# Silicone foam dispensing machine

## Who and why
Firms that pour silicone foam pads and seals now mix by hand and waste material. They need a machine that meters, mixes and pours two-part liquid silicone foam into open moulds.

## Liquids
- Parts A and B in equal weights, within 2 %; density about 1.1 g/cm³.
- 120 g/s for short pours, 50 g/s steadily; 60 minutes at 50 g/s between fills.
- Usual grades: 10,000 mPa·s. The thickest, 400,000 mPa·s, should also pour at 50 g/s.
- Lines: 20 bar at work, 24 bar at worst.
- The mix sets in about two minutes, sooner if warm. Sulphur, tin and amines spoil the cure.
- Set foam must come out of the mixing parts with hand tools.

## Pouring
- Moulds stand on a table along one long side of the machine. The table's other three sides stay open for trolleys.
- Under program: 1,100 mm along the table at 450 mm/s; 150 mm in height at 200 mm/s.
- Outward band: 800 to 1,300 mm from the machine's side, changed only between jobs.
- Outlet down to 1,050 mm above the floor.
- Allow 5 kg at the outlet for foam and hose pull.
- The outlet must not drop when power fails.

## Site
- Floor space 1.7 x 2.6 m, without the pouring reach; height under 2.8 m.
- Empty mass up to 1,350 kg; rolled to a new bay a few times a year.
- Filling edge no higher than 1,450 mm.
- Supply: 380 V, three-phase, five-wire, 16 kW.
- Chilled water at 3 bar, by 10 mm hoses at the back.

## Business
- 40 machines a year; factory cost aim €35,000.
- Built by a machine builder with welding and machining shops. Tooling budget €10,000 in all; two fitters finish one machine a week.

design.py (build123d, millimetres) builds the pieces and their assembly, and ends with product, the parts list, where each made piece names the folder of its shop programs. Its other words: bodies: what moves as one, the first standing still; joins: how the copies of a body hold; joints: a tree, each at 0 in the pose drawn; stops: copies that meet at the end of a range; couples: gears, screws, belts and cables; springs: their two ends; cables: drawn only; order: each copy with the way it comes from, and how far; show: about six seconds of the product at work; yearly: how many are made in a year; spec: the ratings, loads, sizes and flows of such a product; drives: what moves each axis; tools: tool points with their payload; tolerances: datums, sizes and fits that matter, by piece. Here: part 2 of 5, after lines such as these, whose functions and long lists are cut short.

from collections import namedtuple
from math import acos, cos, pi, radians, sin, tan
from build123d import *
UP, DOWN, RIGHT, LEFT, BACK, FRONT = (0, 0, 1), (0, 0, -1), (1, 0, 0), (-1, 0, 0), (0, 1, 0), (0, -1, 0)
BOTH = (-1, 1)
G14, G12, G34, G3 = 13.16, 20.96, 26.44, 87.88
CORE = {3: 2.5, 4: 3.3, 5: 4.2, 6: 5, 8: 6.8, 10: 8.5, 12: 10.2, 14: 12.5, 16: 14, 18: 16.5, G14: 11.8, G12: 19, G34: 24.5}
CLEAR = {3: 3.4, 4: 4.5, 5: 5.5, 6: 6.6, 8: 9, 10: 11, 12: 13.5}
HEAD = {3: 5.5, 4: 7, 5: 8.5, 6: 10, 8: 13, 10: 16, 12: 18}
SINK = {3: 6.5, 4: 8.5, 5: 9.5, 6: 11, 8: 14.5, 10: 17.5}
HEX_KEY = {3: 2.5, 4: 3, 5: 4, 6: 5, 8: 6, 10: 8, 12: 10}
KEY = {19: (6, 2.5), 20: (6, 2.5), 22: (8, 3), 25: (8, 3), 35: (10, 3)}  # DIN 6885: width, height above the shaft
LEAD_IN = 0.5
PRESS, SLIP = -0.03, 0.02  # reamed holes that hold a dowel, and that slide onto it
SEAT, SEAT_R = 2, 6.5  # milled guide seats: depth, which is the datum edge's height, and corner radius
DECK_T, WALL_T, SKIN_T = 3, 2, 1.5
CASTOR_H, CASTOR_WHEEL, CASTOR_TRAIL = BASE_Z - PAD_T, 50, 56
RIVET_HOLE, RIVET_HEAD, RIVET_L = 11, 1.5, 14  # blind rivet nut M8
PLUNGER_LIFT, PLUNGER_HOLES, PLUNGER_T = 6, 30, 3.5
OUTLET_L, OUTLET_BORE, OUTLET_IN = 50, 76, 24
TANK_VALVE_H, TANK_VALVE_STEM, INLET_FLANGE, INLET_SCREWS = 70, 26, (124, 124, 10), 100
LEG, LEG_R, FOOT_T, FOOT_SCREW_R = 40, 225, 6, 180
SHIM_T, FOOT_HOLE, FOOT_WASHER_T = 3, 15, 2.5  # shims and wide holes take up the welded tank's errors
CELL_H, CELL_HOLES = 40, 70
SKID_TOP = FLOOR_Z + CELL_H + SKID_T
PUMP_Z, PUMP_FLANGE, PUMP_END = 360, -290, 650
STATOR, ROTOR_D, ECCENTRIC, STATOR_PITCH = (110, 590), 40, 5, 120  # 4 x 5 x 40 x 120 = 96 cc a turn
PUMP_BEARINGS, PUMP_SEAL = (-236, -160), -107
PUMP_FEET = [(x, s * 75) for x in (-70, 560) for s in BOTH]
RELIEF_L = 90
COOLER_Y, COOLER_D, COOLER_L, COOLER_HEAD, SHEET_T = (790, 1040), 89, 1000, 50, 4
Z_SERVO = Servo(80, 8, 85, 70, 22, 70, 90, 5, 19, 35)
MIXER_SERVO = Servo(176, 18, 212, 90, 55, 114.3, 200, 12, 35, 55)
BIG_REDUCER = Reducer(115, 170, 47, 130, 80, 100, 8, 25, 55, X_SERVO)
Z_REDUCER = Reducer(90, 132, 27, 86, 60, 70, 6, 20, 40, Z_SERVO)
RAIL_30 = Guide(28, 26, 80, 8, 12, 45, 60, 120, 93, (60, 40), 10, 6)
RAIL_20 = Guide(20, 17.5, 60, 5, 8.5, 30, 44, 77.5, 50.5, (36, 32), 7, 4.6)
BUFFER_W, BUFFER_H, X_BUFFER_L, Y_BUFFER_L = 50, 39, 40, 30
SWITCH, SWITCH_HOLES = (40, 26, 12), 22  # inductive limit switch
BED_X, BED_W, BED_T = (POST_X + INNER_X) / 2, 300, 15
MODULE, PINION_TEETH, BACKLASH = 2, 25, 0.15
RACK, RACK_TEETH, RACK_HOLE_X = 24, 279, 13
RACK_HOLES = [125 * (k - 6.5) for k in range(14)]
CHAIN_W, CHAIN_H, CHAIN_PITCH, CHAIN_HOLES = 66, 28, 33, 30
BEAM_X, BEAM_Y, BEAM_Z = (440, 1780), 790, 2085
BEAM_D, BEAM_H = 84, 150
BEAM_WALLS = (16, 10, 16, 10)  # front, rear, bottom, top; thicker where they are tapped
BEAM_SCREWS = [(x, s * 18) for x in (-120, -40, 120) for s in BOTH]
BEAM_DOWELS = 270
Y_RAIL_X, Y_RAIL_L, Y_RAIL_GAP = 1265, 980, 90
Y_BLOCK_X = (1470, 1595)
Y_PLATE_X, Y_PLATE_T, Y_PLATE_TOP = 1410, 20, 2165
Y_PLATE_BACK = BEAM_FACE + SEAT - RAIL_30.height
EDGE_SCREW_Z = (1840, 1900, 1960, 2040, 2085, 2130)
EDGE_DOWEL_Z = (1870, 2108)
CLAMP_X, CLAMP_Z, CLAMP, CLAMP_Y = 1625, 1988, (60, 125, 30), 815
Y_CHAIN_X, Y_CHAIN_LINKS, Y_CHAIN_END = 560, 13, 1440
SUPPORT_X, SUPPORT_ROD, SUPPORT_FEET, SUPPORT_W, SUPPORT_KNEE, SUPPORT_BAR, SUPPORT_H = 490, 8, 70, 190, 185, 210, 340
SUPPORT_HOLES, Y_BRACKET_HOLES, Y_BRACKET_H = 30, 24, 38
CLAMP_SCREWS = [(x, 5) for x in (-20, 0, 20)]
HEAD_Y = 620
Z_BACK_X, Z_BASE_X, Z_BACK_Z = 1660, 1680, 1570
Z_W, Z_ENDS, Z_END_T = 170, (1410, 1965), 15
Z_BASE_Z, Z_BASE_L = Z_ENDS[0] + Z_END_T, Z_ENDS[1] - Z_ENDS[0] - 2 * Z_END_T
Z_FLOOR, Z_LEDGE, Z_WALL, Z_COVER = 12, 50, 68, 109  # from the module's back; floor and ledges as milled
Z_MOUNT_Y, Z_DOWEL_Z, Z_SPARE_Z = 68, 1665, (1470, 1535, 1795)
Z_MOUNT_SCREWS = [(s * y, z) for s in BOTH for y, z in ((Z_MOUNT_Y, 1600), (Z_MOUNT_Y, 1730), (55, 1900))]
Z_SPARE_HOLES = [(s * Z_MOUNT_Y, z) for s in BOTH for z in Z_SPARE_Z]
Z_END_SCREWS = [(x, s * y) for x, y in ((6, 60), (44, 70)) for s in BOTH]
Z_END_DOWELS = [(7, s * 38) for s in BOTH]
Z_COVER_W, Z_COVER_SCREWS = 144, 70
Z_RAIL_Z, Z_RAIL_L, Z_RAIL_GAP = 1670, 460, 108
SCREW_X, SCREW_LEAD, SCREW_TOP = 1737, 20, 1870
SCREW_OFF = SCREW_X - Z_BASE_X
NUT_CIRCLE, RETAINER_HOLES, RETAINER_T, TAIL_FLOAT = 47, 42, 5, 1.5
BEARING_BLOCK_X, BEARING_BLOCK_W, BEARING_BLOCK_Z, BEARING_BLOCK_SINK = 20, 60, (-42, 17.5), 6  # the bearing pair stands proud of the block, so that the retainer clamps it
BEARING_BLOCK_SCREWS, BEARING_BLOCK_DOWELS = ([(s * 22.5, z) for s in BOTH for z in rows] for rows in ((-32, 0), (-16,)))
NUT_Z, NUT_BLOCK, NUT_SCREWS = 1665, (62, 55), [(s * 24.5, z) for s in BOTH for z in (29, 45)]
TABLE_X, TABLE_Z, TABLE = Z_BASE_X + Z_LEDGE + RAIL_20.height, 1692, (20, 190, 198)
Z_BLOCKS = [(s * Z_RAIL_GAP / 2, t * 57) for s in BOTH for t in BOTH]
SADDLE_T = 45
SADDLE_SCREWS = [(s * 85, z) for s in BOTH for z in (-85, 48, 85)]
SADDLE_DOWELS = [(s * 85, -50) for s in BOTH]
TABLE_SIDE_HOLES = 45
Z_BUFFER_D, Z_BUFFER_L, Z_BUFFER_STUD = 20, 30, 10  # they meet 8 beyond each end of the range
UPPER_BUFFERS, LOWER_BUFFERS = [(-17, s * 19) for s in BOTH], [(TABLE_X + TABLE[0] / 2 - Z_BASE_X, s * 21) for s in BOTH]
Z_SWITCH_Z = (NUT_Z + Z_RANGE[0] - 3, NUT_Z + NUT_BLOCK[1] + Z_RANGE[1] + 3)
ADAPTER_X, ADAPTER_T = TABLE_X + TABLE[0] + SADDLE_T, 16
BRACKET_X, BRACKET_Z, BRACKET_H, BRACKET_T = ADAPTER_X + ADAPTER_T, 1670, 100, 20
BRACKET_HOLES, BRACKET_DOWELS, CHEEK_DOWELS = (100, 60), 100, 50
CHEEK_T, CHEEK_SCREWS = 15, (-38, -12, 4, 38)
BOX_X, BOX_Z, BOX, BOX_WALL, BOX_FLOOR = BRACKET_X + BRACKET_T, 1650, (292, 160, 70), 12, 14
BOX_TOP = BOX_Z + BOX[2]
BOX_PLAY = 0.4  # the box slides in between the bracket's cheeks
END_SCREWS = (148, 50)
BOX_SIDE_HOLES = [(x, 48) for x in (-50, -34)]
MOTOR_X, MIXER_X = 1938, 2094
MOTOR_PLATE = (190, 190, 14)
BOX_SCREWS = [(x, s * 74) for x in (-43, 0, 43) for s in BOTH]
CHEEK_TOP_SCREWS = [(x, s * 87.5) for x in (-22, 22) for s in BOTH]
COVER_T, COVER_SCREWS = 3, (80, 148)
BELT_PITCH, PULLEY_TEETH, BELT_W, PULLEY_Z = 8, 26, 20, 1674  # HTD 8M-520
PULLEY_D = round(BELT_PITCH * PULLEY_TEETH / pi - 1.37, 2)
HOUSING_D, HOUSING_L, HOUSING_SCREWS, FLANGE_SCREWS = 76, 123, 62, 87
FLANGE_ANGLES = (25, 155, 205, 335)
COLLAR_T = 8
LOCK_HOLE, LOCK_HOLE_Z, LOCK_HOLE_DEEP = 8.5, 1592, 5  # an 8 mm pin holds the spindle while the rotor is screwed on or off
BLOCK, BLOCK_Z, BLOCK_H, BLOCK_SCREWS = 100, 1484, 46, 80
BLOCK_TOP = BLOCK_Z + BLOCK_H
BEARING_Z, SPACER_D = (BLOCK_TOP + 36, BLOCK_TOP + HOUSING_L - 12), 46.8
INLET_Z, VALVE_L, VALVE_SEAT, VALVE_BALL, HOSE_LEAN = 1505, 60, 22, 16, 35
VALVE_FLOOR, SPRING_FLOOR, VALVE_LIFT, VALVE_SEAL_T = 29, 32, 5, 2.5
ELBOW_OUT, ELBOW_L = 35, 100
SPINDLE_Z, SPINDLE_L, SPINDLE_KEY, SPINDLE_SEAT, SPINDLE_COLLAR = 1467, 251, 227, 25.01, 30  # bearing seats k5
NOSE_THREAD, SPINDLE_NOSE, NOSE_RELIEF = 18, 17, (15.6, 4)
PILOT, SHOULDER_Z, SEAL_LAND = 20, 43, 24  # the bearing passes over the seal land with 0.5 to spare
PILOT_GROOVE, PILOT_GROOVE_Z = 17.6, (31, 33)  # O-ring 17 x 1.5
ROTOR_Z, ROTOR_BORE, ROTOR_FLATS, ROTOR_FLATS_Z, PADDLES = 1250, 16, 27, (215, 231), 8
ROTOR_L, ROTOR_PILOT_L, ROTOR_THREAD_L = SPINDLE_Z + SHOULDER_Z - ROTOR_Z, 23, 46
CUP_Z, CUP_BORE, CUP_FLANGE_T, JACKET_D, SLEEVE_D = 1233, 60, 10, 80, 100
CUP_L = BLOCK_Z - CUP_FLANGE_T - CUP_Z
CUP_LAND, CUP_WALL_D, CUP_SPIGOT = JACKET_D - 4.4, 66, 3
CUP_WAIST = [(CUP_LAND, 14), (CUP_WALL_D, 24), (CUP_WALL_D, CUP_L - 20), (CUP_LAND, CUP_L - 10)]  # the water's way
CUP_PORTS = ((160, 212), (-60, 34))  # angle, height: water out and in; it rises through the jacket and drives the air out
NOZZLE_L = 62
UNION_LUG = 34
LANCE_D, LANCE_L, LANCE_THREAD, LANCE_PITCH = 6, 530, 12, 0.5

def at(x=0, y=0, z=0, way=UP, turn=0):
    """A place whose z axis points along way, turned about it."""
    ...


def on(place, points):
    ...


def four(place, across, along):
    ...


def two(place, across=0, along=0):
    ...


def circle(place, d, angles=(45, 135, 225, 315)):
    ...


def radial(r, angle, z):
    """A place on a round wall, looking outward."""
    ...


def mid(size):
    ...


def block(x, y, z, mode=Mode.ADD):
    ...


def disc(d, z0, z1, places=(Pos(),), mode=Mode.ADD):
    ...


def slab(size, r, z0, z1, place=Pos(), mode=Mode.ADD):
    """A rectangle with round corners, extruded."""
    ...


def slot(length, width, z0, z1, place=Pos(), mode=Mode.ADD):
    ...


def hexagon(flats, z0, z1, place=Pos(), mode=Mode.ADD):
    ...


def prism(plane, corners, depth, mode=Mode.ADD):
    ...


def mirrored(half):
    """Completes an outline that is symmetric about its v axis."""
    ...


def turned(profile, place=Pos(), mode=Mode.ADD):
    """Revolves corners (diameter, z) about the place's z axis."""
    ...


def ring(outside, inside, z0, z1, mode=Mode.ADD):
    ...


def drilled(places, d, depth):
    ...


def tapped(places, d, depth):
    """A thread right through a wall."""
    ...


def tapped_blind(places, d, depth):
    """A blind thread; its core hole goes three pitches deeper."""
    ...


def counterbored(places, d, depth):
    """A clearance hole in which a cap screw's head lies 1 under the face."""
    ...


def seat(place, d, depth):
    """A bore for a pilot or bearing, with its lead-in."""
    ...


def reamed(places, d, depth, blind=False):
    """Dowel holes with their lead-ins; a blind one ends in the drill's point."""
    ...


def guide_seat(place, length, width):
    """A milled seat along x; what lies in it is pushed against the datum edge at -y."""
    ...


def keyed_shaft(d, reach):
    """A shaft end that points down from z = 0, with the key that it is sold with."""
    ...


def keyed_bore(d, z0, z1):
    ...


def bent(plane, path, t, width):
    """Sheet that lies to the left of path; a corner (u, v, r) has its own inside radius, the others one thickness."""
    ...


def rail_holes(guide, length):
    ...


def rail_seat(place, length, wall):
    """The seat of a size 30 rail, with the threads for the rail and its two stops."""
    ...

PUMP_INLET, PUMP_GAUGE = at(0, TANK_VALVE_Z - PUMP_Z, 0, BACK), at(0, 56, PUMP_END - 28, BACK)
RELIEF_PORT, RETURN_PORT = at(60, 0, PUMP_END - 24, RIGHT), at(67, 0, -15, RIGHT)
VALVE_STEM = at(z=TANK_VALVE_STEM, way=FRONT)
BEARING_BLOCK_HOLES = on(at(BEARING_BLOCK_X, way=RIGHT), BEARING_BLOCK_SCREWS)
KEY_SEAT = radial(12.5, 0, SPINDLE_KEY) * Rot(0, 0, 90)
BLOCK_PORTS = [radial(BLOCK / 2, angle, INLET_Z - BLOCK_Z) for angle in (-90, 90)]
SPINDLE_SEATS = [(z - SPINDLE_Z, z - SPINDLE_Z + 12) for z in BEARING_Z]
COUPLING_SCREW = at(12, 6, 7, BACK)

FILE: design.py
def make_beam():
    """An open tube; its origin lies in the middle of its inner end."""
    length = BEAM_X[1] - BEAM_X[0]
    y, z = BEAM_D / 2, BEAM_H / 2
    front, rear, bottom, top = BEAM_WALLS
    start = Pos(-BEAM_X[0], 0, 0)
    with BuildPart() as beam:
        slab((BEAM_D, BEAM_H), 3, 0, length, at(way=RIGHT))
        prism(Plane.YZ, [(front - y, bottom - z, 2), (y - rear, bottom - z, 2), (y - rear, z - top, 2), (front - y, z - top, 2)], length, Mode.SUBTRACT)
        for s in BOTH:
            rail_seat(start * at(Y_RAIL_X, -y, s * Y_RAIL_GAP / 2, FRONT), Y_RAIL_L, front)
        tapped(on(start * at(BED_X, 0, -z, DOWN), BEAM_SCREWS), 10, bottom)
        reamed(two(start * at(BED_X, 0, -z, DOWN), BEAM_DOWELS), 10 + SLIP, bottom)
        tapped(two(start * at(SUPPORT_X, 0, z), 0, SUPPORT_HOLES), 6, top)
        tapped(two(start * at(Y_CHAIN_X + 12, 0, z), 0, CHAIN_HOLES), 5, top)
    return beam.part


def make_support_foot():
    with BuildPart() as foot:
        slab((20, SUPPORT_FEET + 26), 3, 0, FOOT_T)
        drilled(two(at(z=FOOT_T), 0, SUPPORT_HOLES), CLEAR[6], FOOT_T)
    return foot.part


SUPPORT_PATH = [(0, 0), (0, 30), ((SUPPORT_W - SUPPORT_FEET) / 2, SUPPORT_KNEE), ((SUPPORT_W - SUPPORT_FEET) / 2, SUPPORT_H)]


def make_support_rod():
    with BuildPart() as rod:
        with BuildLine(Plane.XZ) as path:
            FilletPolyline(*SUPPORT_PATH, radius=2 * SUPPORT_ROD)
        with BuildSketch():
            Circle(SUPPORT_ROD / 2)
        sweep(path=path.line)
    return rod.part


def make_support_bar():
    with BuildPart() as bar:
        disc(SUPPORT_ROD, *mid(SUPPORT_W - SUPPORT_ROD))
    return bar.part


def make_support_tine():
    with BuildPart() as tine:
        disc(SUPPORT_ROD, 0, SUPPORT_H - SUPPORT_BAR - SUPPORT_ROD / 2)
    return tine.part


# ---------------------------------------------------------------- Y carriage and Z module


def make_y_plate():
    """Its origin lies on its front face, at the Z plate, level with the beam's middle."""
    left, top = Y_PLATE_X - Z_BACK_X, Y_PLATE_TOP - BEAM_Z
    face = at(-Z_BACK_X, 0)
    with BuildPart() as plate:
        prism(Plane.XY.offset(-Y_PLATE_T), [(0, top), (left, top, 8), (left, -85, 8), (-125, -85, 12), (-15, -280), (0, -280)], Y_PLATE_T)
        counterbored([hole for x in Y_BLOCK_X for s in BOTH for hole in four(face * Pos(x, s * Y_RAIL_GAP / 2), *RAIL_30.holes)], 8, Y_PLATE_T)
        counterbored(on(face * Pos(CLAMP_X, CLAMP_Z - BEAM_Z), CLAMP_SCREWS), 8, Y_PLATE_T)
        tapped_blind([at(0, z - BEAM_Z, -Y_PLATE_T / 2, RIGHT) for z in EDGE_SCREW_Z], 8, 22)
        reamed([at(0, z - BEAM_Z, -Y_PLATE_T / 2, RIGHT) for z in EDGE_DOWEL_Z], 8 + PRESS, 18, blind=True)
        tapped_blind(two(face * at(Y_CHAIN_END, top, -Y_PLATE_T / 2, BACK), Y_BRACKET_HOLES), 5, 11)
    return plate.part


def make_clamp_block():  # reaches under the beam
    w, long, t = CLAMP
    with BuildPart() as arm:
        block(mid(w), (0, long), mid(t))
        tapped([at(0, CLAMP_Y - Y_PLATE_BACK, t / 2)], 10, t)
        tapped_blind(on(at(way=FRONT), CLAMP_SCREWS), 8, 16)
    return arm.part


def make_y_chain_bracket():
    reach = BEAM_Y - Y_PLATE_BACK + Y_PLATE_T / 2
    with BuildPart() as bracket:
        bent(Plane.YZ.offset(-20), [(-10, 0), (24, 0), (24, Y_BRACKET_H), (reach + 35, Y_BRACKET_H)], DECK_T, 40)
        drilled(two(at(z=DECK_T), Y_BRACKET_HOLES), CLEAR[5], DECK_T)
        drilled(two(at(0, reach, Y_BRACKET_H + DECK_T), 0, CHAIN_HOLES), CLEAR[5], DECK_T)
    return bracket.part


def make_z_back_plate():
    t, high, edge = Z_BASE_X - Z_BACK_X, Y_PLATE_TOP - Z_BACK_Z, Y_PLATE_BACK - Y_PLATE_T / 2 - HEAD_Y
    with BuildPart() as plate:
        block(mid(Z_W), (0, high), (0, t))
        counterbored([at(edge, z - Z_BACK_Z, t) for z in EDGE_SCREW_Z], 8, t)
        reamed([at(edge, z - Z_BACK_Z, 0, DOWN) for z in EDGE_DOWEL_Z], 8 + SLIP, t)
        drilled([at(y, z - Z_BACK_Z, t) for y, z in Z_MOUNT_SCREWS + Z_SPARE_HOLES if z > Z_BACK_Z], CLEAR[8], t)
        reamed(two(at(0, Z_DOWEL_Z - Z_BACK_Z, t), 2 * Z_MOUNT_Y), 8 + PRESS, t)
        tapped_blind(two(at(0, high, t / 2, BACK), SUPPORT_HOLES), 6, 12)
    return plate.part


def make_z_base():
    """The module's back lies on x = 0. Rail seats, bearing block's seat and both ends are milled in one set-up."""
    y, ledge, floor = Z_W / 2, Z_LEDGE + SEAT, Z_FLOOR + SEAT
    across = Plane((0, 0, 0), x_dir=FRONT, z_dir=UP)
    grooves = [corner for x in (9, 28, 52) for corner in ((y, x), (y - 2, x), (y - 2, x + 5), (y, x + 5))]
    pad = at(Z_FLOOR, 0, SCREW_TOP - Z_BASE_Z, RIGHT)
    ends = (at(z=Z_BASE_L), at(way=DOWN))
    with BuildPart() as base:
        prism(across, mirrored([(y, 0), *grooves, (y, Z_WALL), (y - 7, Z_WALL), (y - 7, ledge), (34, ledge), (34, floor)]), Z_BASE_L)
        for s in BOTH:
            slab((Z_LEDGE - 2 * Z_FLOOR, 34), 2, 0, Z_BASE_L, at(Z_LEDGE / 2, s * 59), Mode.SUBTRACT)
            guide_seat(at(ledge, s * Z_RAIL_GAP / 2, Z_RAIL_Z - Z_BASE_Z, RIGHT, 90), Z_RAIL_L, RAIL_20.w)
        low, high = BEARING_BLOCK_Z
        slab((BEARING_BLOCK_W + 2, high - low + 2 * SEAT_R), SEAT_R, 0, SEAT, pad * Pos(0, (low + high) / 2), Mode.SUBTRACT)
        tapped([at(Z_LEDGE, s * Z_RAIL_GAP / 2, Z_RAIL_Z - Z_BASE_Z + z, RIGHT) for s in BOTH for z in rail_holes(RAIL_20, Z_RAIL_L)], 5, Z_FLOOR)
        tapped([at(0, y, z - Z_BASE_Z, LEFT) for y, z in Z_MOUNT_SCREWS + Z_SPARE_HOLES], 8, Z_FLOOR)
        reamed(two(at(0, 0, Z_DOWEL_Z - Z_BASE_Z, LEFT), 2 * Z_MOUNT_Y), 8 + SLIP, Z_FLOOR)
        tapped(on(pad, BEARING_BLOCK_SCREWS), 6, Z_FLOOR)
        reamed(on(pad, BEARING_BLOCK_DOWELS), 6 + PRESS, Z_FLOOR)
        tapped_blind([hole for z in Z_SWITCH_Z for hole in two(at(floor, 0, z - Z_BASE_Z, RIGHT), SWITCH_HOLES)], 3, 9)
        for end in ends:
            tapped_blind(on(end, Z_END_SCREWS), 5, 13)
            reamed(on(end, Z_END_DOWELS), 6 + PRESS, 13, blind=True)
    return base.part


def z_end_plate():
    prism(Plane((0, 0, 0), x_dir=FRONT, z_dir=UP), mirrored([(Z_W / 2, 0), (Z_W / 2, Z_WALL), (Z_COVER_W / 2 - 7, Z_COVER)]), Z_END_T)
    tapped_blind(two(at(Z_COVER, 0, Z_END_T / 2, RIGHT), Z_COVER_SCREWS), 4, 9)


def make_z_top_plate():
    with BuildPart() as plate:
        z_end_plate()
        counterbored(on(at(z=Z_END_T), Z_END_SCREWS), 5, Z_END_T)
        reamed(on(at(way=DOWN), Z_END_DOWELS), 6 + SLIP, Z_END_T)
        seat(at(SCREW_OFF, 0, Z_END_T), Z_REDUCER.pilot, 4)
        drilled([at(SCREW_OFF, 0, Z_END_T)], 32, Z_END_T)
        counterbored(circle(at(SCREW_OFF, way=DOWN), Z_REDUCER.circle), 6, Z_END_T)
    return plate.part


def make_z_bottom_plate():
    with BuildPart() as plate:
        z_end_plate()
        counterbored(on(at(way=DOWN), Z_END_SCREWS), 5, Z_END_T)
        reamed(on(at(z=Z_END_T), Z_END_DOWELS), 6 + SLIP, Z_END_T)
        tapped(on(at(z=Z_END_T), LOWER_BUFFERS), 6, Z_END_T)
        seat(at(SCREW_OFF, 0, Z_END_T), 32, 9 + TAIL_FLOAT)  # bearing 6002 floats in it
        drilled([at(SCREW_OFF, 0, Z_END_T)], 27, 12)
    return plate.part


def make_z_cover():
    with BuildPart() as cover:
        length = Z_ENDS[1] - Z_ENDS[0]
        block((-6, COVER_T), mid(Z_COVER_W), (0, length))
        block((-6, 0), mid(Z_COVER_W - 2 * COVER_T), (0, length), Mode.SUBTRACT)
        drilled(four(at(COVER_T, 0, length / 2, RIGHT), Z_COVER_SCREWS, length - Z_END_T), CLEAR[4], COVER_T)
    return cover.part


def make_screw_bearing_block():  # holds the ball screw's fixed bearings; the table passes over it
    back, (low, high) = Z_FLOOR - SCREW_OFF, BEARING_BLOCK_Z
    with BuildPart() as housing:
        block((back, BEARING_BLOCK_X), mid(BEARING_BLOCK_W), (low, high))
        seat(at(z=high), 32, high)
        drilled([at()], 27, -low)
        drilled(BEARING_BLOCK_HOLES, CLEAR[6], BEARING_BLOCK_X - back)
        drilled(BEARING_BLOCK_HOLES, SINK[6], BEARING_BLOCK_SINK)
        reamed([at(back, y, z, LEFT) for y, z in BEARING_BLOCK_DOWELS], 6 + SLIP, 11, blind=True)
        tapped_blind(two(at(z=high), 0, RETAINER_HOLES), 4, 9)
    return housing.part


def make_bearing_retainer():
    with BuildPart() as retainer:
        slab((2 * BEARING_BLOCK_X, BEARING_BLOCK_W), 4, 0, RETAINER_T)
        drilled([at(z=RETAINER_T)], 27, RETAINER_T)
        drilled(two(at(z=RETAINER_T), 0, RETAINER_HOLES), CLEAR[4], RETAINER_T)
    return retainer.part


def make_nut_block():
    face = TABLE_X - SCREW_X
    with BuildPart() as housing:
        block((-29, face), mid(NUT_BLOCK[0]), (0, NUT_BLOCK[1]))
        seat(at(way=DOWN), 36, NUT_BLOCK[1])
        tapped_blind(circle(at(way=DOWN), NUT_CIRCLE), 6, 12)
        tapped_blind(on(at(face, way=RIGHT), NUT_SCREWS), 6, 14)
        tapped_blind(on(at(z=NUT_BLOCK[1]), UPPER_BUFFERS), 6, Z_BUFFER_STUD + 2)
    return housing.part


def make_z_table():
    t = TABLE[0]
    with BuildPart() as table:
        block(mid(TABLE[1]), mid(TABLE[2]), (0, t))
        counterbored([hole for y, z in Z_BLOCKS for hole in four(at(y, z, t, turn=90), *RAIL_20.holes)], 5, t)
        counterbored(on(at(0, NUT_Z - TABLE_Z, t), NUT_SCREWS), 6, t)
        tapped(on(at(z=t), SADDLE_SCREWS), 8, t)
        reamed(on(at(z=t), SADDLE_DOWELS), 8 + PRESS, t)
        for s, way in zip(BOTH, (LEFT, RIGHT)):
            tapped_blind(two(at(s * TABLE[1] / 2, 0, t / 2, way), TABLE_SIDE_HOLES), 4, 8)
    return table.part


def make_saddle():
    """Bridges the module's cover."""
    with BuildPart() as saddle:
        block(mid(TABLE[1]), mid(TABLE[2]), (0, SADDLE_T))
        block(mid(Z_COVER_W + 6), mid(TABLE[2]), (0, 17), Mode.SUBTRACT)
        counterbored(on(at(z=SADDLE_T), SADDLE_SCREWS), 8, SADDLE_T)
        tapped(four(at(0, BRACKET_Z - TABLE_Z, SADDLE_T), *BRACKET_HOLES), 10, SADDLE_T)
        reamed([at(y, z, 0, DOWN) for y, z in SADDLE_DOWELS], 8 + SLIP, 16, blind=True)
        reamed(two(at(0, BRACKET_Z - TABLE_Z, SADDLE_T), BRACKET_DOWELS), 8 + PRESS, SADDLE_T)
    return saddle.part


# ---------------------------------------------------------------- mixer bracket and head


def make_adapter_plate():
    with BuildPart() as plate:
        block(mid(TABLE[1]), mid(BRACKET_H), (0, ADAPTER_T))
        drilled(four(at(z=ADAPTER_T), *BRACKET_HOLES), CLEAR[10], ADAPTER_T)
        reamed(two(at(way=DOWN), BRACKET_DOWELS), 8 + SLIP, ADAPTER_T)
    return plate.part


def make_bracket_back():
    with BuildPart() as plate:
        block(mid(BOX[1]), mid(BRACKET_H), (0, BRACKET_T))
        counterbored(four(at(z=BRACKET_T), *BRACKET_HOLES), 10, BRACKET_T)
        reamed(two(at(way=DOWN), BRACKET_DOWELS), 8 + SLIP, BRACKET_T)
        for s, way in zip(BOTH, (LEFT, RIGHT)):
            edge = at(s * BOX[1] / 2, 0, BRACKET_T / 2, way)
            tapped_blind([edge * Pos(z, 0) for z in CHEEK_SCREWS], 8, 12)
            reamed(two(edge, CHEEK_DOWELS), 6 + PRESS, 13, blind=True)
    return plate.part


def make_bracket_cheek():
    z = BRACKET_H / 2
    with BuildPart() as cheek:
        prism(Plane.XY.offset(-CHEEK_T / 2), [(0, -z), (116, -z), (192, -20), (192, z), (0, z)], CHEEK_T)
        drilled([at(BRACKET_T / 2, y, CHEEK_T / 2) for y in CHEEK_SCREWS], CLEAR[8], CHEEK_T)
        reamed(two(at(BRACKET_T / 2, 0, CHEEK_T / 2), 0, CHEEK_DOWELS), 6 + SLIP, CHEEK_T)
        tapped_blind([at(MOTOR_X - BRACKET_X + x, z, 0, BACK) for x, y in CHEEK_TOP_SCREWS if y > 0], 6, 15)
    return cheek.part


def make_motor_plate():
    """The motor's pilot slides in a slot; M10 screws in its 13.5 holes give 3.5 of travel to tighten the belt."""
    t = MOTOR_PLATE[2]
    with BuildPart() as plate:
        block(mid(MOTOR_PLATE[0]), mid(MOTOR_PLATE[1]), (0, t))
        slot(MIXER_SERVO.pilot + 4, MIXER_SERVO.pilot + 0.2, 0, t, mode=Mode.SUBTRACT)
        tapped(circle(at(z=t), MIXER_SERVO.circle), 10, t)
        counterbored(on(at(z=t), BOX_SCREWS + CHEEK_TOP_SCREWS), 6, t)
    return plate.part


def make_belt_box():
    """Its origin lies under the mixer's axis."""
    x0, w, high = BOX_X - MIXER_X, BOX[1] - BOX_PLAY, BOX[2]
    x = (x0, x0 + BOX[0])
    with BuildPart() as box:
        block(x, mid(w), (0, high))
        block(x, mid(w - 2 * BOX_WALL), (BOX_FLOOR, high), Mode.SUBTRACT)
        seat(at(way=DOWN), HOUSING_D, 3)
        drilled([at(z=BOX_FLOOR)], 41, BOX_FLOOR)
        drilled(circle(at(z=BOX_FLOOR), HOUSING_SCREWS), CLEAR[6], BOX_FLOOR)
        tapped(four(at(z=BOX_FLOOR), BLOCK_SCREWS, BLOCK_SCREWS), 6, BOX_FLOOR)
        tapped(on(at(0, -w / 2, 0, FRONT), BOX_SIDE_HOLES), 5, BOX_WALL)
        tapped_blind(on(at(MOTOR_X - MIXER_X, 0, high), BOX_SCREWS), 6, 15)
        tapped_blind(four(at(z=high), *COVER_SCREWS) + four(at(x[1], 0, high / 2, RIGHT), *END_SCREWS), 4, 9)
    return box.part


def make_belt_cover():
    with BuildPart() as cover:
        block((MOTOR_X + MOTOR_PLATE[0] / 2 + 1 - MIXER_X, BOX_X + BOX[0] - MIXER_X), mid(BOX[1]), (0, COVER_T))
        drilled([at(z=COVER_T)], 32, COVER_T)
        drilled(four(at(z=COVER_T), *COVER_SCREWS), CLEAR[4], COVER_T)
        tapped([at(-UNION_LUG, 0, COVER_T)], 4, COVER_T)
    return cover.part


def make_box_end():
    with BuildPart() as cover:
        slab(BOX[1:], 2, 0, COVER_T)
        drilled(four(at(z=COVER_T), *END_SCREWS), CLEAR[4], COVER_T)
    return cover.part


def make_bearing_housing():
    d, top, shoulder = HOUSING_D - 0.04, HOUSING_L, BEARING_Z[0] - BLOCK_TOP
    outside = [(49, -4), (49.96, -3.5), (49.96, 0), (98, 0), (98, 6), (d, 6), (d, top - LEAD_IN), (d - 1, top)]
    inside = [(48, top), (47, top - LEAD_IN), (47, shoulder), (41, shoulder), (41, shoulder - 3), (33, shoulder - 3), (33, 10), (37, 10), (37, -3), (38, -4)]
    with BuildPart() as housing:
        turned(outside + inside)
        drilled(circle(at(z=6), FLANGE_SCREWS, FLANGE_ANGLES), CLEAR[5], 6)
        tapped_blind(circle(at(z=top), HOUSING_SCREWS), 6, 11)
        drilled([radial(d / 2, 180, 22)], 4.5, 24)  # a worn seal weeps here
        drilled([radial(d / 2, 0, LOCK_HOLE_Z - BLOCK_TOP)], LOCK_HOLE, 24)
        tapped([radial(d / 2, 180, LOCK_HOLE_Z - BLOCK_TOP)], 6, 24)  # a set screw keeps the spacer's hole in line with the lock hole
    return housing.part


def make_housing_collar():
    """Steadies the bearing housing under the belt box."""
    with BuildPart() as collar:
        slab((BLOCK, BLOCK), 4, 0, COLLAR_T)
        seat(at(z=COLLAR_T), HOUSING_D, COLLAR_T)
        drilled(four(at(z=COLLAR_T), BLOCK_SCREWS, BLOCK_SCREWS), CLEAR[6], COLLAR_T)
    return collar.part


def make_bearing_spacer():
    length = BEARING_Z[1] - BEARING_Z[0] - 12
    with BuildPart() as spacer:
        turned([(42, 0), (SPACER_D, 0), (SPACER_D, length - LEAD_IN), (SPACER_D - 2 * LEAD_IN, length), (42, length)])
        drilled([radial(SPACER_D / 2, 0, BEARING_Z[1] - LOCK_HOLE_Z)], LOCK_HOLE + 2.5, 5)
    return spacer.part


def make_spindle():  # hollow for the cooling water; the rotor is centred by the pilot and squared by the shoulder
    (start, low), (high, end) = SPINDLE_SEATS
    (neck, wide), (a, b), pilot = NOSE_RELIEF, PILOT_GROOVE_Z, PILOT - 0.01
    thread = [(NOSE_THREAD - 2, 0), (NOSE_THREAD, 1), (NOSE_THREAD, SPINDLE_NOSE), (neck, SPINDLE_NOSE), (neck, SPINDLE_NOSE + wide)]
    nose = [(PILOT - 1, SPINDLE_NOSE + wide), (pilot, SPINDLE_NOSE + wide + 1), (pilot, a), (PILOT_GROOVE, a), (PILOT_GROOVE, b), (pilot, b), (pilot, SHOULDER_Z)]
    land = [(SEAL_LAND - 1, SHOULDER_Z), (SEAL_LAND, SHOULDER_Z + 1.5), (SEAL_LAND, start - 2)]
    seats = [(SPINDLE_SEAT, start), (SPINDLE_SEAT, low), (SPINDLE_COLLAR, low), (SPINDLE_COLLAR, high), (SPINDLE_SEAT, high), (SPINDLE_SEAT, end), (25, end + 1)]
    outside = thread + nose + land + seats + [(25, SPINDLE_L - 1), (23, SPINDLE_L)]
    with BuildPart() as spindle:
        turned(outside + [(14, SPINDLE_L), (14, SPINDLE_L - 14), (CORE[14], SPINDLE_L - 14), (CORE[14], SPINDLE_L - 20), (12, SPINDLE_L - 20.15), (12, 0)])
        slot(28, KEY[25][0], -4, 0, KEY_SEAT, Mode.SUBTRACT)
        drilled([radial(SPINDLE_COLLAR / 2, 0, LOCK_HOLE_Z - SPINDLE_Z)], LOCK_HOLE, LOCK_HOLE_DEEP)
    return spindle.part


def make_water_lance():  # takes the water down to the rotor's tip
    with BuildPart() as lance:
        ring(LANCE_D, LANCE_D - 2, 0, LANCE_L)
    return lance.part


def make_rotor_tube():  # its pilot bore is reamed after the paddles are welded on
    core, pilot, thread = CORE[NOSE_THREAD], ROTOR_L - ROTOR_PILOT_L, ROTOR_L - ROTOR_THREAD_L
    bore = [(PILOT + 1, ROTOR_L), (PILOT + SLIP, ROTOR_L - 1.5), (PILOT + SLIP, pilot), (NOSE_THREAD, pilot - 0.6), (NOSE_THREAD, thread), (core, thread), (core, thread - 6), (ROTOR_BORE, thread - 6.15)]
    with BuildPart() as tube:
        turned([(ROTOR_BORE, 0), (30, 0), (30, ROTOR_L - 1), (28, ROTOR_L), *bore])
        for s in BOTH:
            block((s * ROTOR_FLATS / 2, s * 15), mid(30), ROTOR_FLATS_Z, Mode.SUBTRACT)
    return tube.part


def make_rotor_tip():
    with BuildPart() as tip:
        turned([(0, -14), (12, -14), (30, -6), (30, 0), (ROTOR_BORE - 0.4, 0), (ROTOR_BORE - 0.4, 7.5), (ROTOR_BORE - 1.4, 8), (0, 8)])
    return tip.part


def make_paddle():
    with BuildPart() as paddle:
        with BuildSketch() as star:
            Rectangle(CUP_BORE, 12)
            Rectangle(12, CUP_BORE)
            Circle(CUP_BORE / 2 - 2, mode=Mode.INTERSECT)
            Circle(20)
            fillet(star.vertices().filter_by(lambda corner: abs(min(abs(corner.X), abs(corner.Y)) - 6) < 0.01), 2)
            Circle(15.1, mode=Mode.SUBTRACT)
        extrude(amount=SHEET_T)
    return paddle.part


def make_head_block():
    with BuildPart() as head:
        slab((BLOCK, BLOCK), 4, 0, BLOCK_H)
        top = at(z=BLOCK_H)
        seat(top, 50, BLOCK_H)
        seat(at(way=DOWN), CUP_WALL_D, CUP_SPIGOT + 0.2)
        ring(62, 54, BLOCK_H - 2.3, BLOCK_H, Mode.SUBTRACT)  # O-ring 54 x 3
        drilled(four(top, BLOCK_SCREWS, BLOCK_SCREWS), CLEAR[8], BLOCK_H)
        tapped_blind(circle(top, FLANGE_SCREWS, FLANGE_ANGLES), 5, 12)
        tapped(BLOCK_PORTS, G34, 14)
        drilled(BLOCK_PORTS, CORE[G34], BLOCK / 2 - VALVE_FLOOR)
        drilled(BLOCK_PORTS, 22, BLOCK / 2)
    return head.part


def make_valve_body():
    """A spring check valve; pump pressure lifts the ball off the cone."""
    with BuildPart() as body:
        hexagon(36, 0, VALVE_L)
        turned([(0, -12), (G34 - 2.4, -12), (G34, -10.8), (G34, -3), (23.8, -3), (23.8, 0), (0, 0)])
        turned([(0, -12), (20, -12), (20, VALVE_SEAT - 4), (12, VALVE_SEAT), (12, VALVE_L - 23.75), (CORE[G34], VALVE_L - 20), (CORE[G34], VALVE_L - 15), (G34, VALVE_L - 15), (G34, VALVE_L), (0, VALVE_L)], mode=Mode.SUBTRACT)
    return body.part


BALL_OUT = BLOCK / 2 + VALVE_SEAL_T + VALVE_SEAT - (VALVE_BALL**2 - 12**2) ** 0.5 / 2
SPRING_D, SPRING_WIRE = 14, 1.2
SPRING_L = BALL_OUT - (VALVE_BALL**2 - (SPRING_D - 2 * SPRING_WIRE) ** 2) ** 0.5 / 2 - SPRING_FLOOR

def make_ball_stop():  # seats the spring, stops the ball, and lets the silicone past them
    flange, top = SPRING_FLOOR - VALVE_FLOOR, round(BALL_OUT - VALVE_BALL / 2 - VALVE_LIFT - VALVE_FLOOR, 1)
    with BuildPart() as stop:
        turned([(0, 0), (24.3, 0), (24.3, flange), (8, flange), (8, top - 1), (6, top), (0, top)])
        drilled(circle(at(z=flange), 18, range(0, 360, 45)), 4, flange)
    return stop.part


def make_valve_spring():
    with BuildPart() as spring:
        ring(SPRING_D, SPRING_D - 2 * SPRING_WIRE, 0, SPRING_L)
    return spring.part


def make_cup_flange():
    with BuildPart() as flange:
        slab((BLOCK, BLOCK), 4, 0, CUP_FLANGE_T)
        drilled([at(z=CUP_FLANGE_T)], CUP_WALL_D + 0.1, CUP_FLANGE_T)
        ring(80, 72, CUP_FLANGE_T - 2.3, CUP_FLANGE_T, Mode.SUBTRACT)  # O-ring 72 x 3
        tapped(four(at(z=CUP_FLANGE_T), BLOCK_SCREWS, BLOCK_SCREWS), 8, CUP_FLANGE_T)
    return flange.part


def make_cup_liner():  # its spigot centres the cup in the head block
    top, spigot = CUP_L + CUP_FLANGE_T + CUP_SPIGOT, CUP_WALL_D - 0.05
    with BuildPart() as liner:
        turned([(CUP_BORE, 0), (CUP_LAND, 0), *CUP_WAIST, (CUP_LAND, CUP_L), (spigot, CUP_L), (spigot, top - LEAD_IN), (spigot - 2 * LEAD_IN, top), (CUP_BORE, top)])
    return liner.part


def make_cup_jacket():
    with BuildPart() as jacket:
        ring(JACKET_D, JACKET_D - 4, 5, CUP_L - 5)
        drilled([radial(JACKET_D / 2, *port) for port in CUP_PORTS], 12.1, 4)
    return jacket.part


def make_nozzle():
    with BuildPart() as nozzle:
        turned([(CUP_BORE, 0), (90, 0), (90, -6), (86, -8), (68, -8), (31, -26.5), (31, -NOZZLE_L), (25, -NOZZLE_L), (25, -17.5)])
    return nozzle.part


# ---------------------------------------------------------------- bought: fasteners, bearings and seals


def make_cap_screw(d, length):  # ISO 4762
    with BuildPart() as screw:
        turned([(0, -length), (d - 1, -length), (d, 0.5 - length), (d, 0), (HEAD[d], 0), (HEAD[d], 0.9 * d), (HEAD[d] - 0.2 * d, d), (0, d)])
        hexagon(HEX_KEY[d], 0.45 * d, d, mode=Mode.SUBTRACT)
    return screw.part


def make_button_screw(d, length):  # ISO 7380
    with BuildPart() as screw:
        turned([(0, -length), (d - 1, -length), (d, 0.5 - length), (d, 0), (1.9 * d, 0), (1.9 * d, 0.08 * d), (1.6 * d, 0.32 * d), (0.85 * d, 0.55 * d), (0, 0.55 * d)])
        hexagon({3: 2, 4: 2.5, 5: 3, 6: 4, 8: 5}[d], 0.15 * d, d, mode=Mode.SUBTRACT)
    return screw.part


def make_set_screw(d, length):  # ISO 4026
    with BuildPart() as screw:
        turned([(0, -length), (d - 2, -length), (d, 1 - length), (d, 0), (0, 0)])
        hexagon(d / 2, -d / 2, 0, mode=Mode.SUBTRACT)
    return screw.part


def make_nut(d, flats, high):
    with BuildPart() as nut:
        hexagon(flats, 0, high)
        tapped([at(z=high)], d, high)
    return nut.part


def make_ring(outside, inside, high):
    """A washer, a sealing ring or one ring of a ball bearing."""
    with BuildPart() as plain:
        ring(outside, inside, 0, high)
    return plain.part


def make_o_ring(bore, cord):
    with BuildPart() as seal:
        Torus((bore + cord) / 2, cord / 2)
    return seal.part


def make_shaft_seal():
    with BuildPart() as seal:
        turned([(37.2, 0), (37.2, 7), (SEAL_LAND + 2, 7), (SEAL_LAND, 2), (SEAL_LAND, 1), (SEAL_LAND + 2, 1), (30, 5), (34, 5), (34, 0)])
    return seal.part


def make_valve_ball():
    with BuildPart() as ball:
        Sphere(VALVE_BALL / 2)
    return ball.part


def make_dowel(d, length):  # ISO 2338
    with BuildPart() as pin:
        turned([(0, 0), (0.8 * d, 0), (d, 0.1 * d), (d, length - 0.1 * d), (0.8 * d, length), (0, length)])
    return pin.part


def make_tank_shim():
    with BuildPart() as shim:
        slab((90, 56), 6, 0, SHIM_T, at(-17))
        slot(60, CLEAR[12], 0, SHIM_T, at(FOOT_SCREW_R - LEG_R - 22), Mode.SUBTRACT)
    return shim.part


def make_spindle_key():  # DIN 6885 A
    with BuildPart() as key:
        slot(28, KEY[25][0], -4, KEY[25][1])
    return key.part


def make_hinge_pin():
    with BuildPart() as pin:
        turned([(0, -16), (8, -16), (8, 0), (10, 0), (10, 10), (16, 10), (16, 17), (0, 17)])
        hexagon(5, 12.5, 17, mode=Mode.SUBTRACT)
    return pin.part


def make_plunger_case():  # its spring is left out
    with BuildPart() as case:
        slot(40, 18, 0, PLUNGER_T, at())
        disc(15, PLUNGER_T, 22)
        turned([(0, 0), (6.1, 0), (6.1, 8), (9.2, 8), (9.2, 10 + PLUNGER_LIFT), (5.1, 10 + PLUNGER_LIFT), (5.1, 22), (0, 22)], mode=Mode.SUBTRACT)
        drilled(two(at(z=PLUNGER_T), PLUNGER_HOLES), CLEAR[4], PLUNGER_T)
    return case.part


def make_plunger_pin():
    with BuildPart() as pin:
        turned([(0, -14), (4, -14), (6, -13), (6, 8), (9, 8), (9, 10), (5, 10), (5, 22.5), (16, 22.5), (16, 29), (24, 32), (24, 38, 3), (0, 38)])
    return pin.part


def make_rivet_nut():  # the collar that folds out behind the wall is left out
    with BuildPart() as nut:
        turned([(8, -RIVET_L), (RIVET_HOLE, -RIVET_L), (RIVET_HOLE, 0), (15, 0), (15, RIVET_HEAD), (8.4, RIVET_HEAD), (8.4, 8 - RIVET_L), (8, 8 - RIVET_L)])
    return nut.part


def make_chain_nut():  # ISO 7040 M5
    with BuildPart() as nut:
        hexagon(8, 0, 4.7)
        turned([(0, 4.7), (7.5, 4.7), (6.4, 6.2), (0, 6.2)])
        tapped([at(z=6.2)], 5, 6.2)
    return nut.part


def make_standoff(d, flats, high, stud):
    with BuildPart() as standoff:
        hexagon(flats, 0, high)
        disc(d, -stud, 0)
        tapped([at(z=high)], d, 0.7 * high)
    return standoff.part


def make_grommet(hole, t):
    with BuildPart() as grommet:
        turned([(hole - 7, -2), (hole + 3, -2), (hole + 3, 0), (hole, 0), (hole, t), (hole + 8, t), (hole + 6, t + 2), (hole - 7, t + 2)])
    return grommet.part


# ---------------------------------------------------------------- bought: guides and drives


def rail_section(guide, play=0):
    w, waist, h = guide.w / 2 + play, 0.36 * guide.w + play, guide.h
    return mirrored([(w, -play), (w, 0.45 * h + play), (waist, 0.58 * h + play), (waist, 0.68 * h - play), (w, 0.8 * h - play), (w, h + play)])


def make_rail(guide, length):
    with BuildPart() as rail:
        prism(Plane.YZ.offset(-length / 2), rail_section(guide), length)
        holes = [at(x, 0, guide.h) for x in rail_holes(guide, length)]
        drilled(holes, CLEAR[guide.screw], guide.h)
        drilled(holes, HEAD[guide.screw] + 1, guide.sink)
    return rail.part


def make_guide_block(guide):
    with BuildPart() as carriage:
        block(mid(guide.steel), mid(guide.block_w), (guide.gap, guide.height))
        block(mid(guide.block_l), mid(guide.block_w - 2), (guide.gap, guide.height - 2))
        prism(Plane.YZ.offset(-guide.block_l / 2), rail_section(guide, 0.05), guide.block_l, Mode.SUBTRACT)
        tapped(four(at(z=guide.height), *guide.holes), guide.screw, guide.depth)
    return carriage.part


def make_rail_buffer(length):
    """Straddles the last of a rail, which ends at x = 0."""
    with BuildPart() as buffer:
        slab((length, BUFFER_W), 4, RAIL_30.gap, BUFFER_H, at(-length / 2))
        prism(Plane.YZ.offset(-length), rail_section(RAIL_30, 0.2), length, Mode.SUBTRACT)
    return buffer.part


def make_z_buffer():
    with BuildPart() as buffer:
        turned([(0, -Z_BUFFER_STUD), (6, -Z_BUFFER_STUD), (6, 0), (Z_BUFFER_D, 0), (Z_BUFFER_D, Z_BUFFER_L, 2), (0, Z_BUFFER_L)])
    return buffer.part


def make_rack():
    """Its pitch line lies on x = 0, and its teeth point to -x."""
    pitch, lean = pi * MODULE, tan(radians(20))
    half = pitch / 4 - BACKLASH / 2
    tooth = [(1.25 * MODULE, -half - 1.25 * MODULE * lean), (-MODULE, -half + MODULE * lean), (-MODULE, half - MODULE * lean), (1.25 * MODULE, half + 1.25 * MODULE * lean)]
    teeth = [(x, y + (k - (RACK_TEETH - 1) / 2) * pitch) for k in range(RACK_TEETH) for x, y in tooth]
    with BuildPart() as rack:
        prism(Plane.XY, [(RACK - MODULE, teeth[0][1]), *teeth, (RACK - MODULE, teeth[-1][1])], RACK)
        counterbored([at(RACK_HOLE_X, y, RACK) for y in RACK_HOLES], 6, RACK)
    return rack.part


def servo_plugs(motor):
    """Where the power, encoder and brake cables leave their angled plugs, and the plugs' diameters."""
    d = 16 if motor.side < 100 else 28
    brake = [(at(-d, -motor.side / 2 - d, motor.body - 30, LEFT), 10)] if motor == Z_SERVO else []
    return [(at(-d, -motor.side / 2 - d, motor.body - d * 0.7, LEFT), d), (at(-24, -motor.cap_d / 2 - 20, motor.body + motor.cap * 0.6, LEFT), 14), *brake]


def make_servo_case(motor):
    """Flange on z = 0, with stator and encoder cap above it."""
    half, relief = motor.side / 2, motor.circle / 2 * cos(radians(45)) - HEAD[motor.screw] / 2 - 2
    with BuildPart() as case:
        slab((motor.side, motor.side), 0.08 * motor.side, 0, motor.body)
        for angle in (0, 90, 180, 270):
            plane = Plane(at(z=motor.flange, turn=angle))
            prism(plane, [(relief, relief, 5), (half, relief), (half, half), (relief, half)], motor.body, Mode.SUBTRACT)
            for y in (-0.7 * relief, 0.7 * relief):
                prism(plane, [(half - 2, y - 2), (half, y - 3), (half, y + 3), (half - 2, y + 2)], motor.body - 2 * motor.flange, Mode.SUBTRACT)
        turned([(0, motor.body), (motor.cap_d, motor.body), (motor.cap_d, motor.body + motor.cap, 4), (0, motor.body + motor.cap)])
        turned([(0, -3), (motor.pilot - 1, -3), (motor.pilot - 0.04, -2.5), (motor.pilot - 0.04, 0), (0, 0)])
        for mouth, d in servo_plugs(motor):
            x, y, z = mouth.position
            disc(d, -d / 2, max(d, 22) + 1, [at(0, y, z, BACK)])
            disc(0.8 * d, x, 0, [mouth])
        drilled(circle(at(z=motor.flange), motor.circle), CLEAR[motor.screw], motor.flange)
        disc(motor.shaft + 0.1, -3, motor.body + 10, mode=Mode.SUBTRACT)
        disc(half + 1, motor.flange + 7.9, motor.body - 14.9, mode=Mode.SUBTRACT)
    return case.part


def make_servo_rotor(motor):
    with BuildPart() as rotor:
        keyed_shaft(motor.shaft, motor.reach)
        disc(motor.shaft - 0.02, 0, motor.body + 8)
        disc(motor.side / 2, motor.flange + 8, motor.body - 15)
    return rotor.part


def make_reducer_case(gear):
    """Output face on z = 0, motor adapter on top."""
    neck, motor = gear.length - gear.adapter, gear.motor
    with BuildPart() as case:
        turned([(0, -3), (gear.pilot - 1, -3), (gear.pilot - 0.04, -2.5), (gear.pilot - 0.04, 0), (gear.d, 0), (gear.d, 24), (gear.d - 2, 25), (gear.d, 26), (gear.d, neck - 28), (gear.d - 4, neck - 26), (gear.d - 4, neck), (0, neck)])
        slab((gear.side, gear.side), 8, neck, gear.length)
        top = at(z=gear.length)
        seat(top, motor.pilot, 4)
        tapped(circle(top, motor.circle), motor.screw, 2.2 * motor.screw)
        tapped(circle(at(way=DOWN), gear.circle), gear.screw, 2 * gear.screw)
        drilled([at(gear.side / 2, 0, neck + gear.adapter / 2, RIGHT)], 11, 6)  # plug over the input clamp
        disc(gear.shaft + 0.1, -3, 20, mode=Mode.SUBTRACT)
        disc(0.7 * gear.d + 1, 19.9, 60.1, mode=Mode.SUBTRACT)
        disc(motor.shaft + 18.1, 60, gear.length, mode=Mode.SUBTRACT)
    return case.part


def make_reducer_output(gear):
    with BuildPart() as carrier:
        keyed_shaft(gear.shaft, gear.reach)
        disc(gear.shaft - 0.02, 0, 20)
        disc(0.7 * gear.d, 20, 60)
    return carrier.part


def make_reducer_input(gear):
    with BuildPart() as sun:
        disc(gear.motor.shaft + 18, 60.5, gear.length - 6)
        keyed_bore(gear.motor.shaft, gear.length - gear.motor.reach, gear.length)
    return sun.part


def make_ball_screw():  # the ball track is left plain
    """The shoulder under the fixed bearings lies on z = 0."""
    end = Z_BASE_Z - SCREW_TOP
    with BuildPart() as screw:
        turned([(0, end - 10), (14, end - 10), (15.01, end - 9.5), (15.01, end), (20, end), (20, 0), (15, 0), (15, 30), (12, 30), (12, 49.5), (11, 50), (0, 50)])
    return screw.part


def make_ball_nut():  # DIN 69051 flange
    with BuildPart() as nut:
        disc(58, -10, 0)
        block(mid(44), mid(58), (-10, 0), Mode.INTERSECT)
        disc(35.97, 0, 45)
        drilled([at(z=45)], 20.1, 55)
        drilled(circle(at(), NUT_CIRCLE), CLEAR[6], 10)
    return nut.part


def make_coupling():
    with BuildPart() as coupling:
        turned([(12, 0), (40, 0), (40, 15), (34, 15), (34, 27), (40, 27), (40, 44), (12, 44)])
        keyed_bore(Z_REDUCER.shaft, 22, 44)
        block((0, 20), mid(1.5), (0, 20), Mode.SUBTRACT)
        disc(SINK[4], 0, 14, [COUPLING_SCREW], Mode.SUBTRACT)
        drilled([COUPLING_SCREW], CLEAR[4], 6)
        tapped([COUPLING_SCREW], 4, 24)
    return coupling.part


def make_pulley(bore, flanged):
    with BuildPart() as pulley:
        disc(PULLEY_D, 2, 26)
        disc(5.2, 2, 26, circle(at(), PULLEY_D - 2, [360 * k / PULLEY_TEETH for k in range(PULLEY_TEETH)]), Mode.SUBTRACT)
        if flanged:
            disc(71, 0, 2, [at(), at(z=26)])
        disc(54, 26, 40)
        keyed_bore(bore, 0, 40)
        tapped([radial(27, 90, 34)], 6, 27)
    return pulley.part


def make_belt():  # the teeth that lie in the pulleys are left out
    centres = MIXER_X - MOTOR_X
    with BuildPart() as belt:
        with BuildSketch():
            SlotCenterToCenter(centres, PULLEY_D + 4.6)
            SlotCenterToCenter(centres, PULLEY_D + 0.1, mode=Mode.SUBTRACT)
            with GridLocations(BELT_PITCH, PULLEY_D - 1, 15, 2):
                Circle(2.4)
        extrude(amount=BELT_W)
    return belt.part


def make_clamp_lever():
    """Its brass tip lies on z = 0."""
    with BuildPart() as lever:
        turned([(0, 0), (8, 0), (8, -3), (10, -3), (10, -50), (19, -50), (21, -76), (0, -76)])
        prism(Plane.XZ.offset(-6), [(0, -62), (78, -84, 3), (78, -94, 3), (0, -76)], 12)
    return lever.part


def make_chain(links):
    """The links of an energy chain that never lift, from its end bracket along +x."""
    length = 24 + links * CHAIN_PITCH
    with BuildPart() as chain:
        block((0, 24), mid(CHAIN_W), (0, 3))
        notches = [(24 + k * CHAIN_PITCH + dx, CHAIN_H - dz) for k in range(links - 1, 0, -1) for dx, dz in ((3, 0), (0, 9), (-3, 0))]
        prism(Plane.XZ.offset(-CHAIN_W / 2), [(24, 0), (length, 0), (length, CHAIN_H), *notches, (24, CHAIN_H)], CHAIN_W)
        block((24, length), mid(CHAIN_W - 10), (3, CHAIN_H - 3), Mode.SUBTRACT)
        drilled(two(at(12, 0, 3), 0, CHAIN_HOLES), CLEAR[5], 3)
    return chain.part


# ---------------------------------------------------------------- bought: pumps and fluid parts


def make_pump_casing():  # along z, with its inlet toward +y
    a, b = STATOR
    gear = BIG_REDUCER
    with BuildPart() as pump:
        turned([(0, PUMP_FLANGE), (120, PUMP_FLANGE), (120, PUMP_FLANGE + 15), (85, PUMP_FLANGE + 15), (85, -130), (114, -110), (114, a - 20), (140, a - 20), (140, a), (90, a), (90, b), (140, b), (140, b + 15), (100, b + 15), (100, PUMP_END), (0, PUMP_END)])
        disc(10, a, b, circle(at(), 118))
        disc(96, -60, 0, [PUMP_INLET])
        slab(INLET_FLANGE, 10, -12, 0, PUMP_INLET)
        disc(38, -25, 0, [RELIEF_PORT, RETURN_PORT])
        drop = SKID_TOP - PUMP_Z
        for z in sorted({x for x, _ in PUMP_FEET}):
            block(mid(180), (drop, drop + 10), (z - 20, z + 20))
            block(mid(70), (drop, -30), (z - 8, z + 8))
        drilled([at(y, drop + 10, z, BACK) for z, y in PUMP_FEET], CLEAR[10], 10)
        disc(30, -14, 0, [PUMP_GAUGE])
        turned([(0, PUMP_FLANGE), (50, PUMP_FLANGE), (50, -95), (100, -95), (100, a - 25), (54, a), (80, a), (80, b), (54, b), (54, PUMP_END - 18), (G34, PUMP_END - 16), (G34, PUMP_END), (0, PUMP_END)], mode=Mode.SUBTRACT)
        disc(66, PUMP_BEARINGS[0] - 2, PUMP_BEARINGS[1] + 18, mode=Mode.SUBTRACT)
        disc(75, 0, 16, [at(z=z) for z in PUMP_BEARINGS], Mode.SUBTRACT)  # bearings 6009
        disc(62, PUMP_SEAL, PUMP_SEAL + 8, mode=Mode.SUBTRACT)
        drilled([PUMP_INLET], OUTLET_BORE, 70)
        tapped(four(PUMP_INLET, INLET_SCREWS, INLET_SCREWS), 8, 12)
        tapped([RELIEF_PORT, RETURN_PORT], G34, 16)
        drilled([RELIEF_PORT, RETURN_PORT], 19, 45)
        tapped([PUMP_GAUGE], G14, 40)
        flange = at(z=PUMP_FLANGE, way=DOWN)
        seat(flange, gear.pilot, 4)
        drilled(circle(flange, gear.circle), CLEAR[gear.screw], 15)
    return pump.part


def make_pump_stator():  # its two-start bore is drawn as the rotor's envelope
    with BuildPart() as liner:
        ring(80, ROTOR_D + 2 * ECCENTRIC + 0.4, *STATOR)
    return liner.part


def make_pump_rotor():  # drive shaft, jointed rod and single-start screw
    a, b = STATOR
    start = PUMP_FLANGE + 6
    with BuildPart() as rotor:
        turned([(0, start), (45, start), (45, -60), (24, -50), (24, 50), (44, 60), (44, 85), (28, 95), (28, a), (0, a)])
        disc(52, PUMP_BEARINGS[0] + 16, PUMP_BEARINGS[1])
        keyed_bore(BIG_REDUCER.shaft, start, PUMP_FLANGE + BIG_REDUCER.reach)
        with BuildSketch(Plane.XY.offset(a), mode=Mode.PRIVATE) as section:
            with Locations((ECCENTRIC, 0)):
                Circle(ROTOR_D / 2)
        turn = Solid.extrude_linear_with_rotation(section.sketch.face(), (0, 0, a), (0, 0, STATOR_PITCH / 2), 360)
        with Locations([(0, 0, z) for z in range(0, b - a, STATOR_PITCH // 2)]):
            add(turn)
    return rotor.part


def make_tank_valve():  # stays on the tank, shut, when the pump is drawn out; its seals are left out
    top = at(z=TANK_VALVE_H)
    with BuildPart() as body:
        slab(INLET_FLANGE, 10, 0, INLET_FLANGE[2])
        disc(100, 0, TANK_VALVE_H)
        hexagon(105, -28, 0, top)
        disc(26, 0, 75, [VALVE_STEM])
        tapped([top], G3, OUTLET_IN)
        drilled([top], OUTLET_BORE, TANK_VALVE_H)
        disc(12.1, -46, 75, [VALVE_STEM], Mode.SUBTRACT)
        drilled(four(at(z=INLET_FLANGE[2]), INLET_SCREWS, INLET_SCREWS), CLEAR[8], INLET_FLANGE[2])
    return body.part


def make_tank_valve_disc():  # open, with its lever down
    with BuildPart() as flap:
        with Locations(at(z=TANK_VALVE_STEM, way=RIGHT)):
            Sphere(OUTLET_BORE / 2 - 0.05)
            Box(OUTLET_BORE, OUTLET_BORE, 14, mode=Mode.INTERSECT)
        disc(12, -45, 80, [VALVE_STEM])
        slot(130, 24, 75.1, 87, VALVE_STEM * at(0, -53, turn=90))
    return flap.part


def make_relief_valve():  # its poppet and spring are left out
    with BuildPart() as valve:
        disc(G34, -12, 0)
        hexagon(32, 0, RELIEF_L)
        disc(38, 15, RELIEF_L - 20)
        tapped([at(z=RELIEF_L)], G34, 16)
        disc(19, -12, RELIEF_L, mode=Mode.SUBTRACT)
    return valve.part


def make_load_cell():
    with BuildPart() as cell:
        slot(CELL_HOLES + 26, 52, 0, 10, at(turn=90))
        turned([(0, 10), (50, 10), (50, 34), (26, 36), (26, CELL_H), (0, CELL_H)])
        disc(10, 0, 34, [at(z=22, way=RIGHT)])
        tapped([at(z=CELL_H)], 12, 17)
        drilled(two(at(z=10), 0, CELL_HOLES), CLEAR[8], 10)
    return cell.part


HOSE_LEG = at(z=ELBOW_OUT, way=RIGHT)


def make_hose_elbow():
    """G3/4 elbow with a swivel nut and the hose's swaged ferrule, which points along +x."""
    with BuildPart() as elbow:
        disc(G34, -12, 0)
        hexagon(32, 0, 10)
        disc(27, 10, ELBOW_OUT - 16)
        slab((32, 32), 6, ELBOW_OUT - 16, ELBOW_OUT + 16)
        turned([(0, 16), (26, 16), (26, 52), (37, 55), (37, ELBOW_L), (0, ELBOW_L)], HOSE_LEG)
        hexagon(34, 26, 46, HOSE_LEG)
        disc(19, -12, ELBOW_OUT + 10, mode=Mode.SUBTRACT)
        disc(18, 0, ELBOW_L, [HOSE_LEG], Mode.SUBTRACT)
    return elbow.part


def make_plug(thread, flats):
    with BuildPart() as plug:
        disc(thread, -8, 0)
        hexagon(flats, 0, 9)
    return plug.part


def make_breather():  # its sintered disc is left out
    with BuildPart() as breather:
        disc(G12, -10, 0)
        hexagon(24, 0, 9)
        disc(10, -10, 9, mode=Mode.SUBTRACT)
    return breather.part


def make_hose_tail():
    with BuildPart() as tail:
        disc(G14, -9, 0)
        hexagon(17, 0, 7)
        turned([(0, 7), (10, 7), (10, 18), (11.5, 18), (9.5, 30), (0, 30)])
        disc(7.5, -9, 30, mode=Mode.SUBTRACT)
    return tail.part


def make_water_valve():
    with BuildPart() as valve:
        disc(G14, -9, 0)
        slab((24, 24), 3, 0, 50)
        disc(10, 50, 70)
        slab((28, 34), 4, 12, 52, at(z=27, way=BACK))
        disc(7.5, -9, 70, mode=Mode.SUBTRACT)
    return valve.part


def make_probe(d, length, stem=9):
    """A pressure or temperature sensor with a G1/4 nose; a longer stem stands in the stream."""
    with BuildPart() as probe:
        disc(G14, -9, 0)
        disc(4, -stem, 0)
        hexagon(d, 0, 10)
        turned([(0, 10), (d - 1, 10), (d - 1, length - 14), (12, length - 12), (12, length), (0, length)])
    return probe.part


def make_insulation(outside, inside, length, ports):
    with BuildPart() as sleeve:
        ring(outside, inside, 0, length)
        drilled(ports, 13, (outside - inside) / 2 + 2)
    return sleeve.part


UNION_PORT = radial(26, -60, 74)


def make_union_body():
    """Its origin is the spindle's top; water comes in at the top and leaves at the side."""
    foot = BOX_TOP + COVER_T - SPINDLE_Z - SPINDLE_L
    with BuildPart() as body:
        turned([(0, 15), (40, 15), (40, 55), (36, 57), (24, 57), (24, 92), (0, 92)])
        disc(12, -20, 0, [UNION_PORT])
        prism(Plane.XZ.offset(-6), [(-UNION_LUG - 6, foot), (-19, foot), (-19, 22), (-24, 22), (-24, foot + 3), (-UNION_LUG - 6, foot + 3)], 12)
        drilled([at(-UNION_LUG, 0, foot + 3)], CLEAR[4], 3)
        turned([(0, 15), (16.1, 15), (16.1, 24.9), (28.1, 24.9), (28.1, 45.1), (14, 45.1), (14, 80), (6, 80), (6, 92), (0, 92)], mode=Mode.SUBTRACT)
        drilled([UNION_PORT], 7, 26)
    return body.part


def make_union_fitting():
    with BuildPart() as fitting:
        hexagon(22, 92, 102)
        turned([(0, 102), (18, 102), (18, 108), (24, 110), (24, 130), (0, 130)])
        disc(4.5, 92, 130, mode=Mode.SUBTRACT)
    return fitting.part


def make_union_rotor():
    with BuildPart() as rotor:
        turned([(0, -11), (14, -11), (14, 0), (16, 0), (16, 25), (28, 25), (28, 45), (0, 45)])
        hexagon(22, 0, 13)
        disc(9.5, -11, 45, mode=Mode.SUBTRACT)
    return rotor.part


# ---------------------------------------------------------------- bought: cabinet fittings


CASTOR_AXLE = at(CASTOR_TRAIL, 0, CASTOR_WHEEL / 2 + 0.5 - CASTOR_H, BACK)


def make_castor_body():
    """Hangs from z = 0; the levelling foot lies under the stem and the wheel trails along +x."""
    with BuildPart() as body:
        turned([(0, 0), (76, 0), (76, -8), (68, -8), (68, -13), (92, -16, 4), (92, -88, 6), (0, -88)])
        prism(Plane.XZ.offset(-26), [(20, -16), (48, -16, 10), (70, -74, 10), (68, -94, 8), (20, -88)], 52)
        disc(12, 0, 20)
        block((31, 100), mid(34), (-100, -54), Mode.SUBTRACT)
        block((-29, 29), mid(100), (-58, -28), Mode.SUBTRACT)
        disc(61, -90, -74, mode=Mode.SUBTRACT)
        disc(16, -74, -58, mode=Mode.SUBTRACT)
        disc(10, -28, 28, [CASTOR_AXLE])
    return body.part
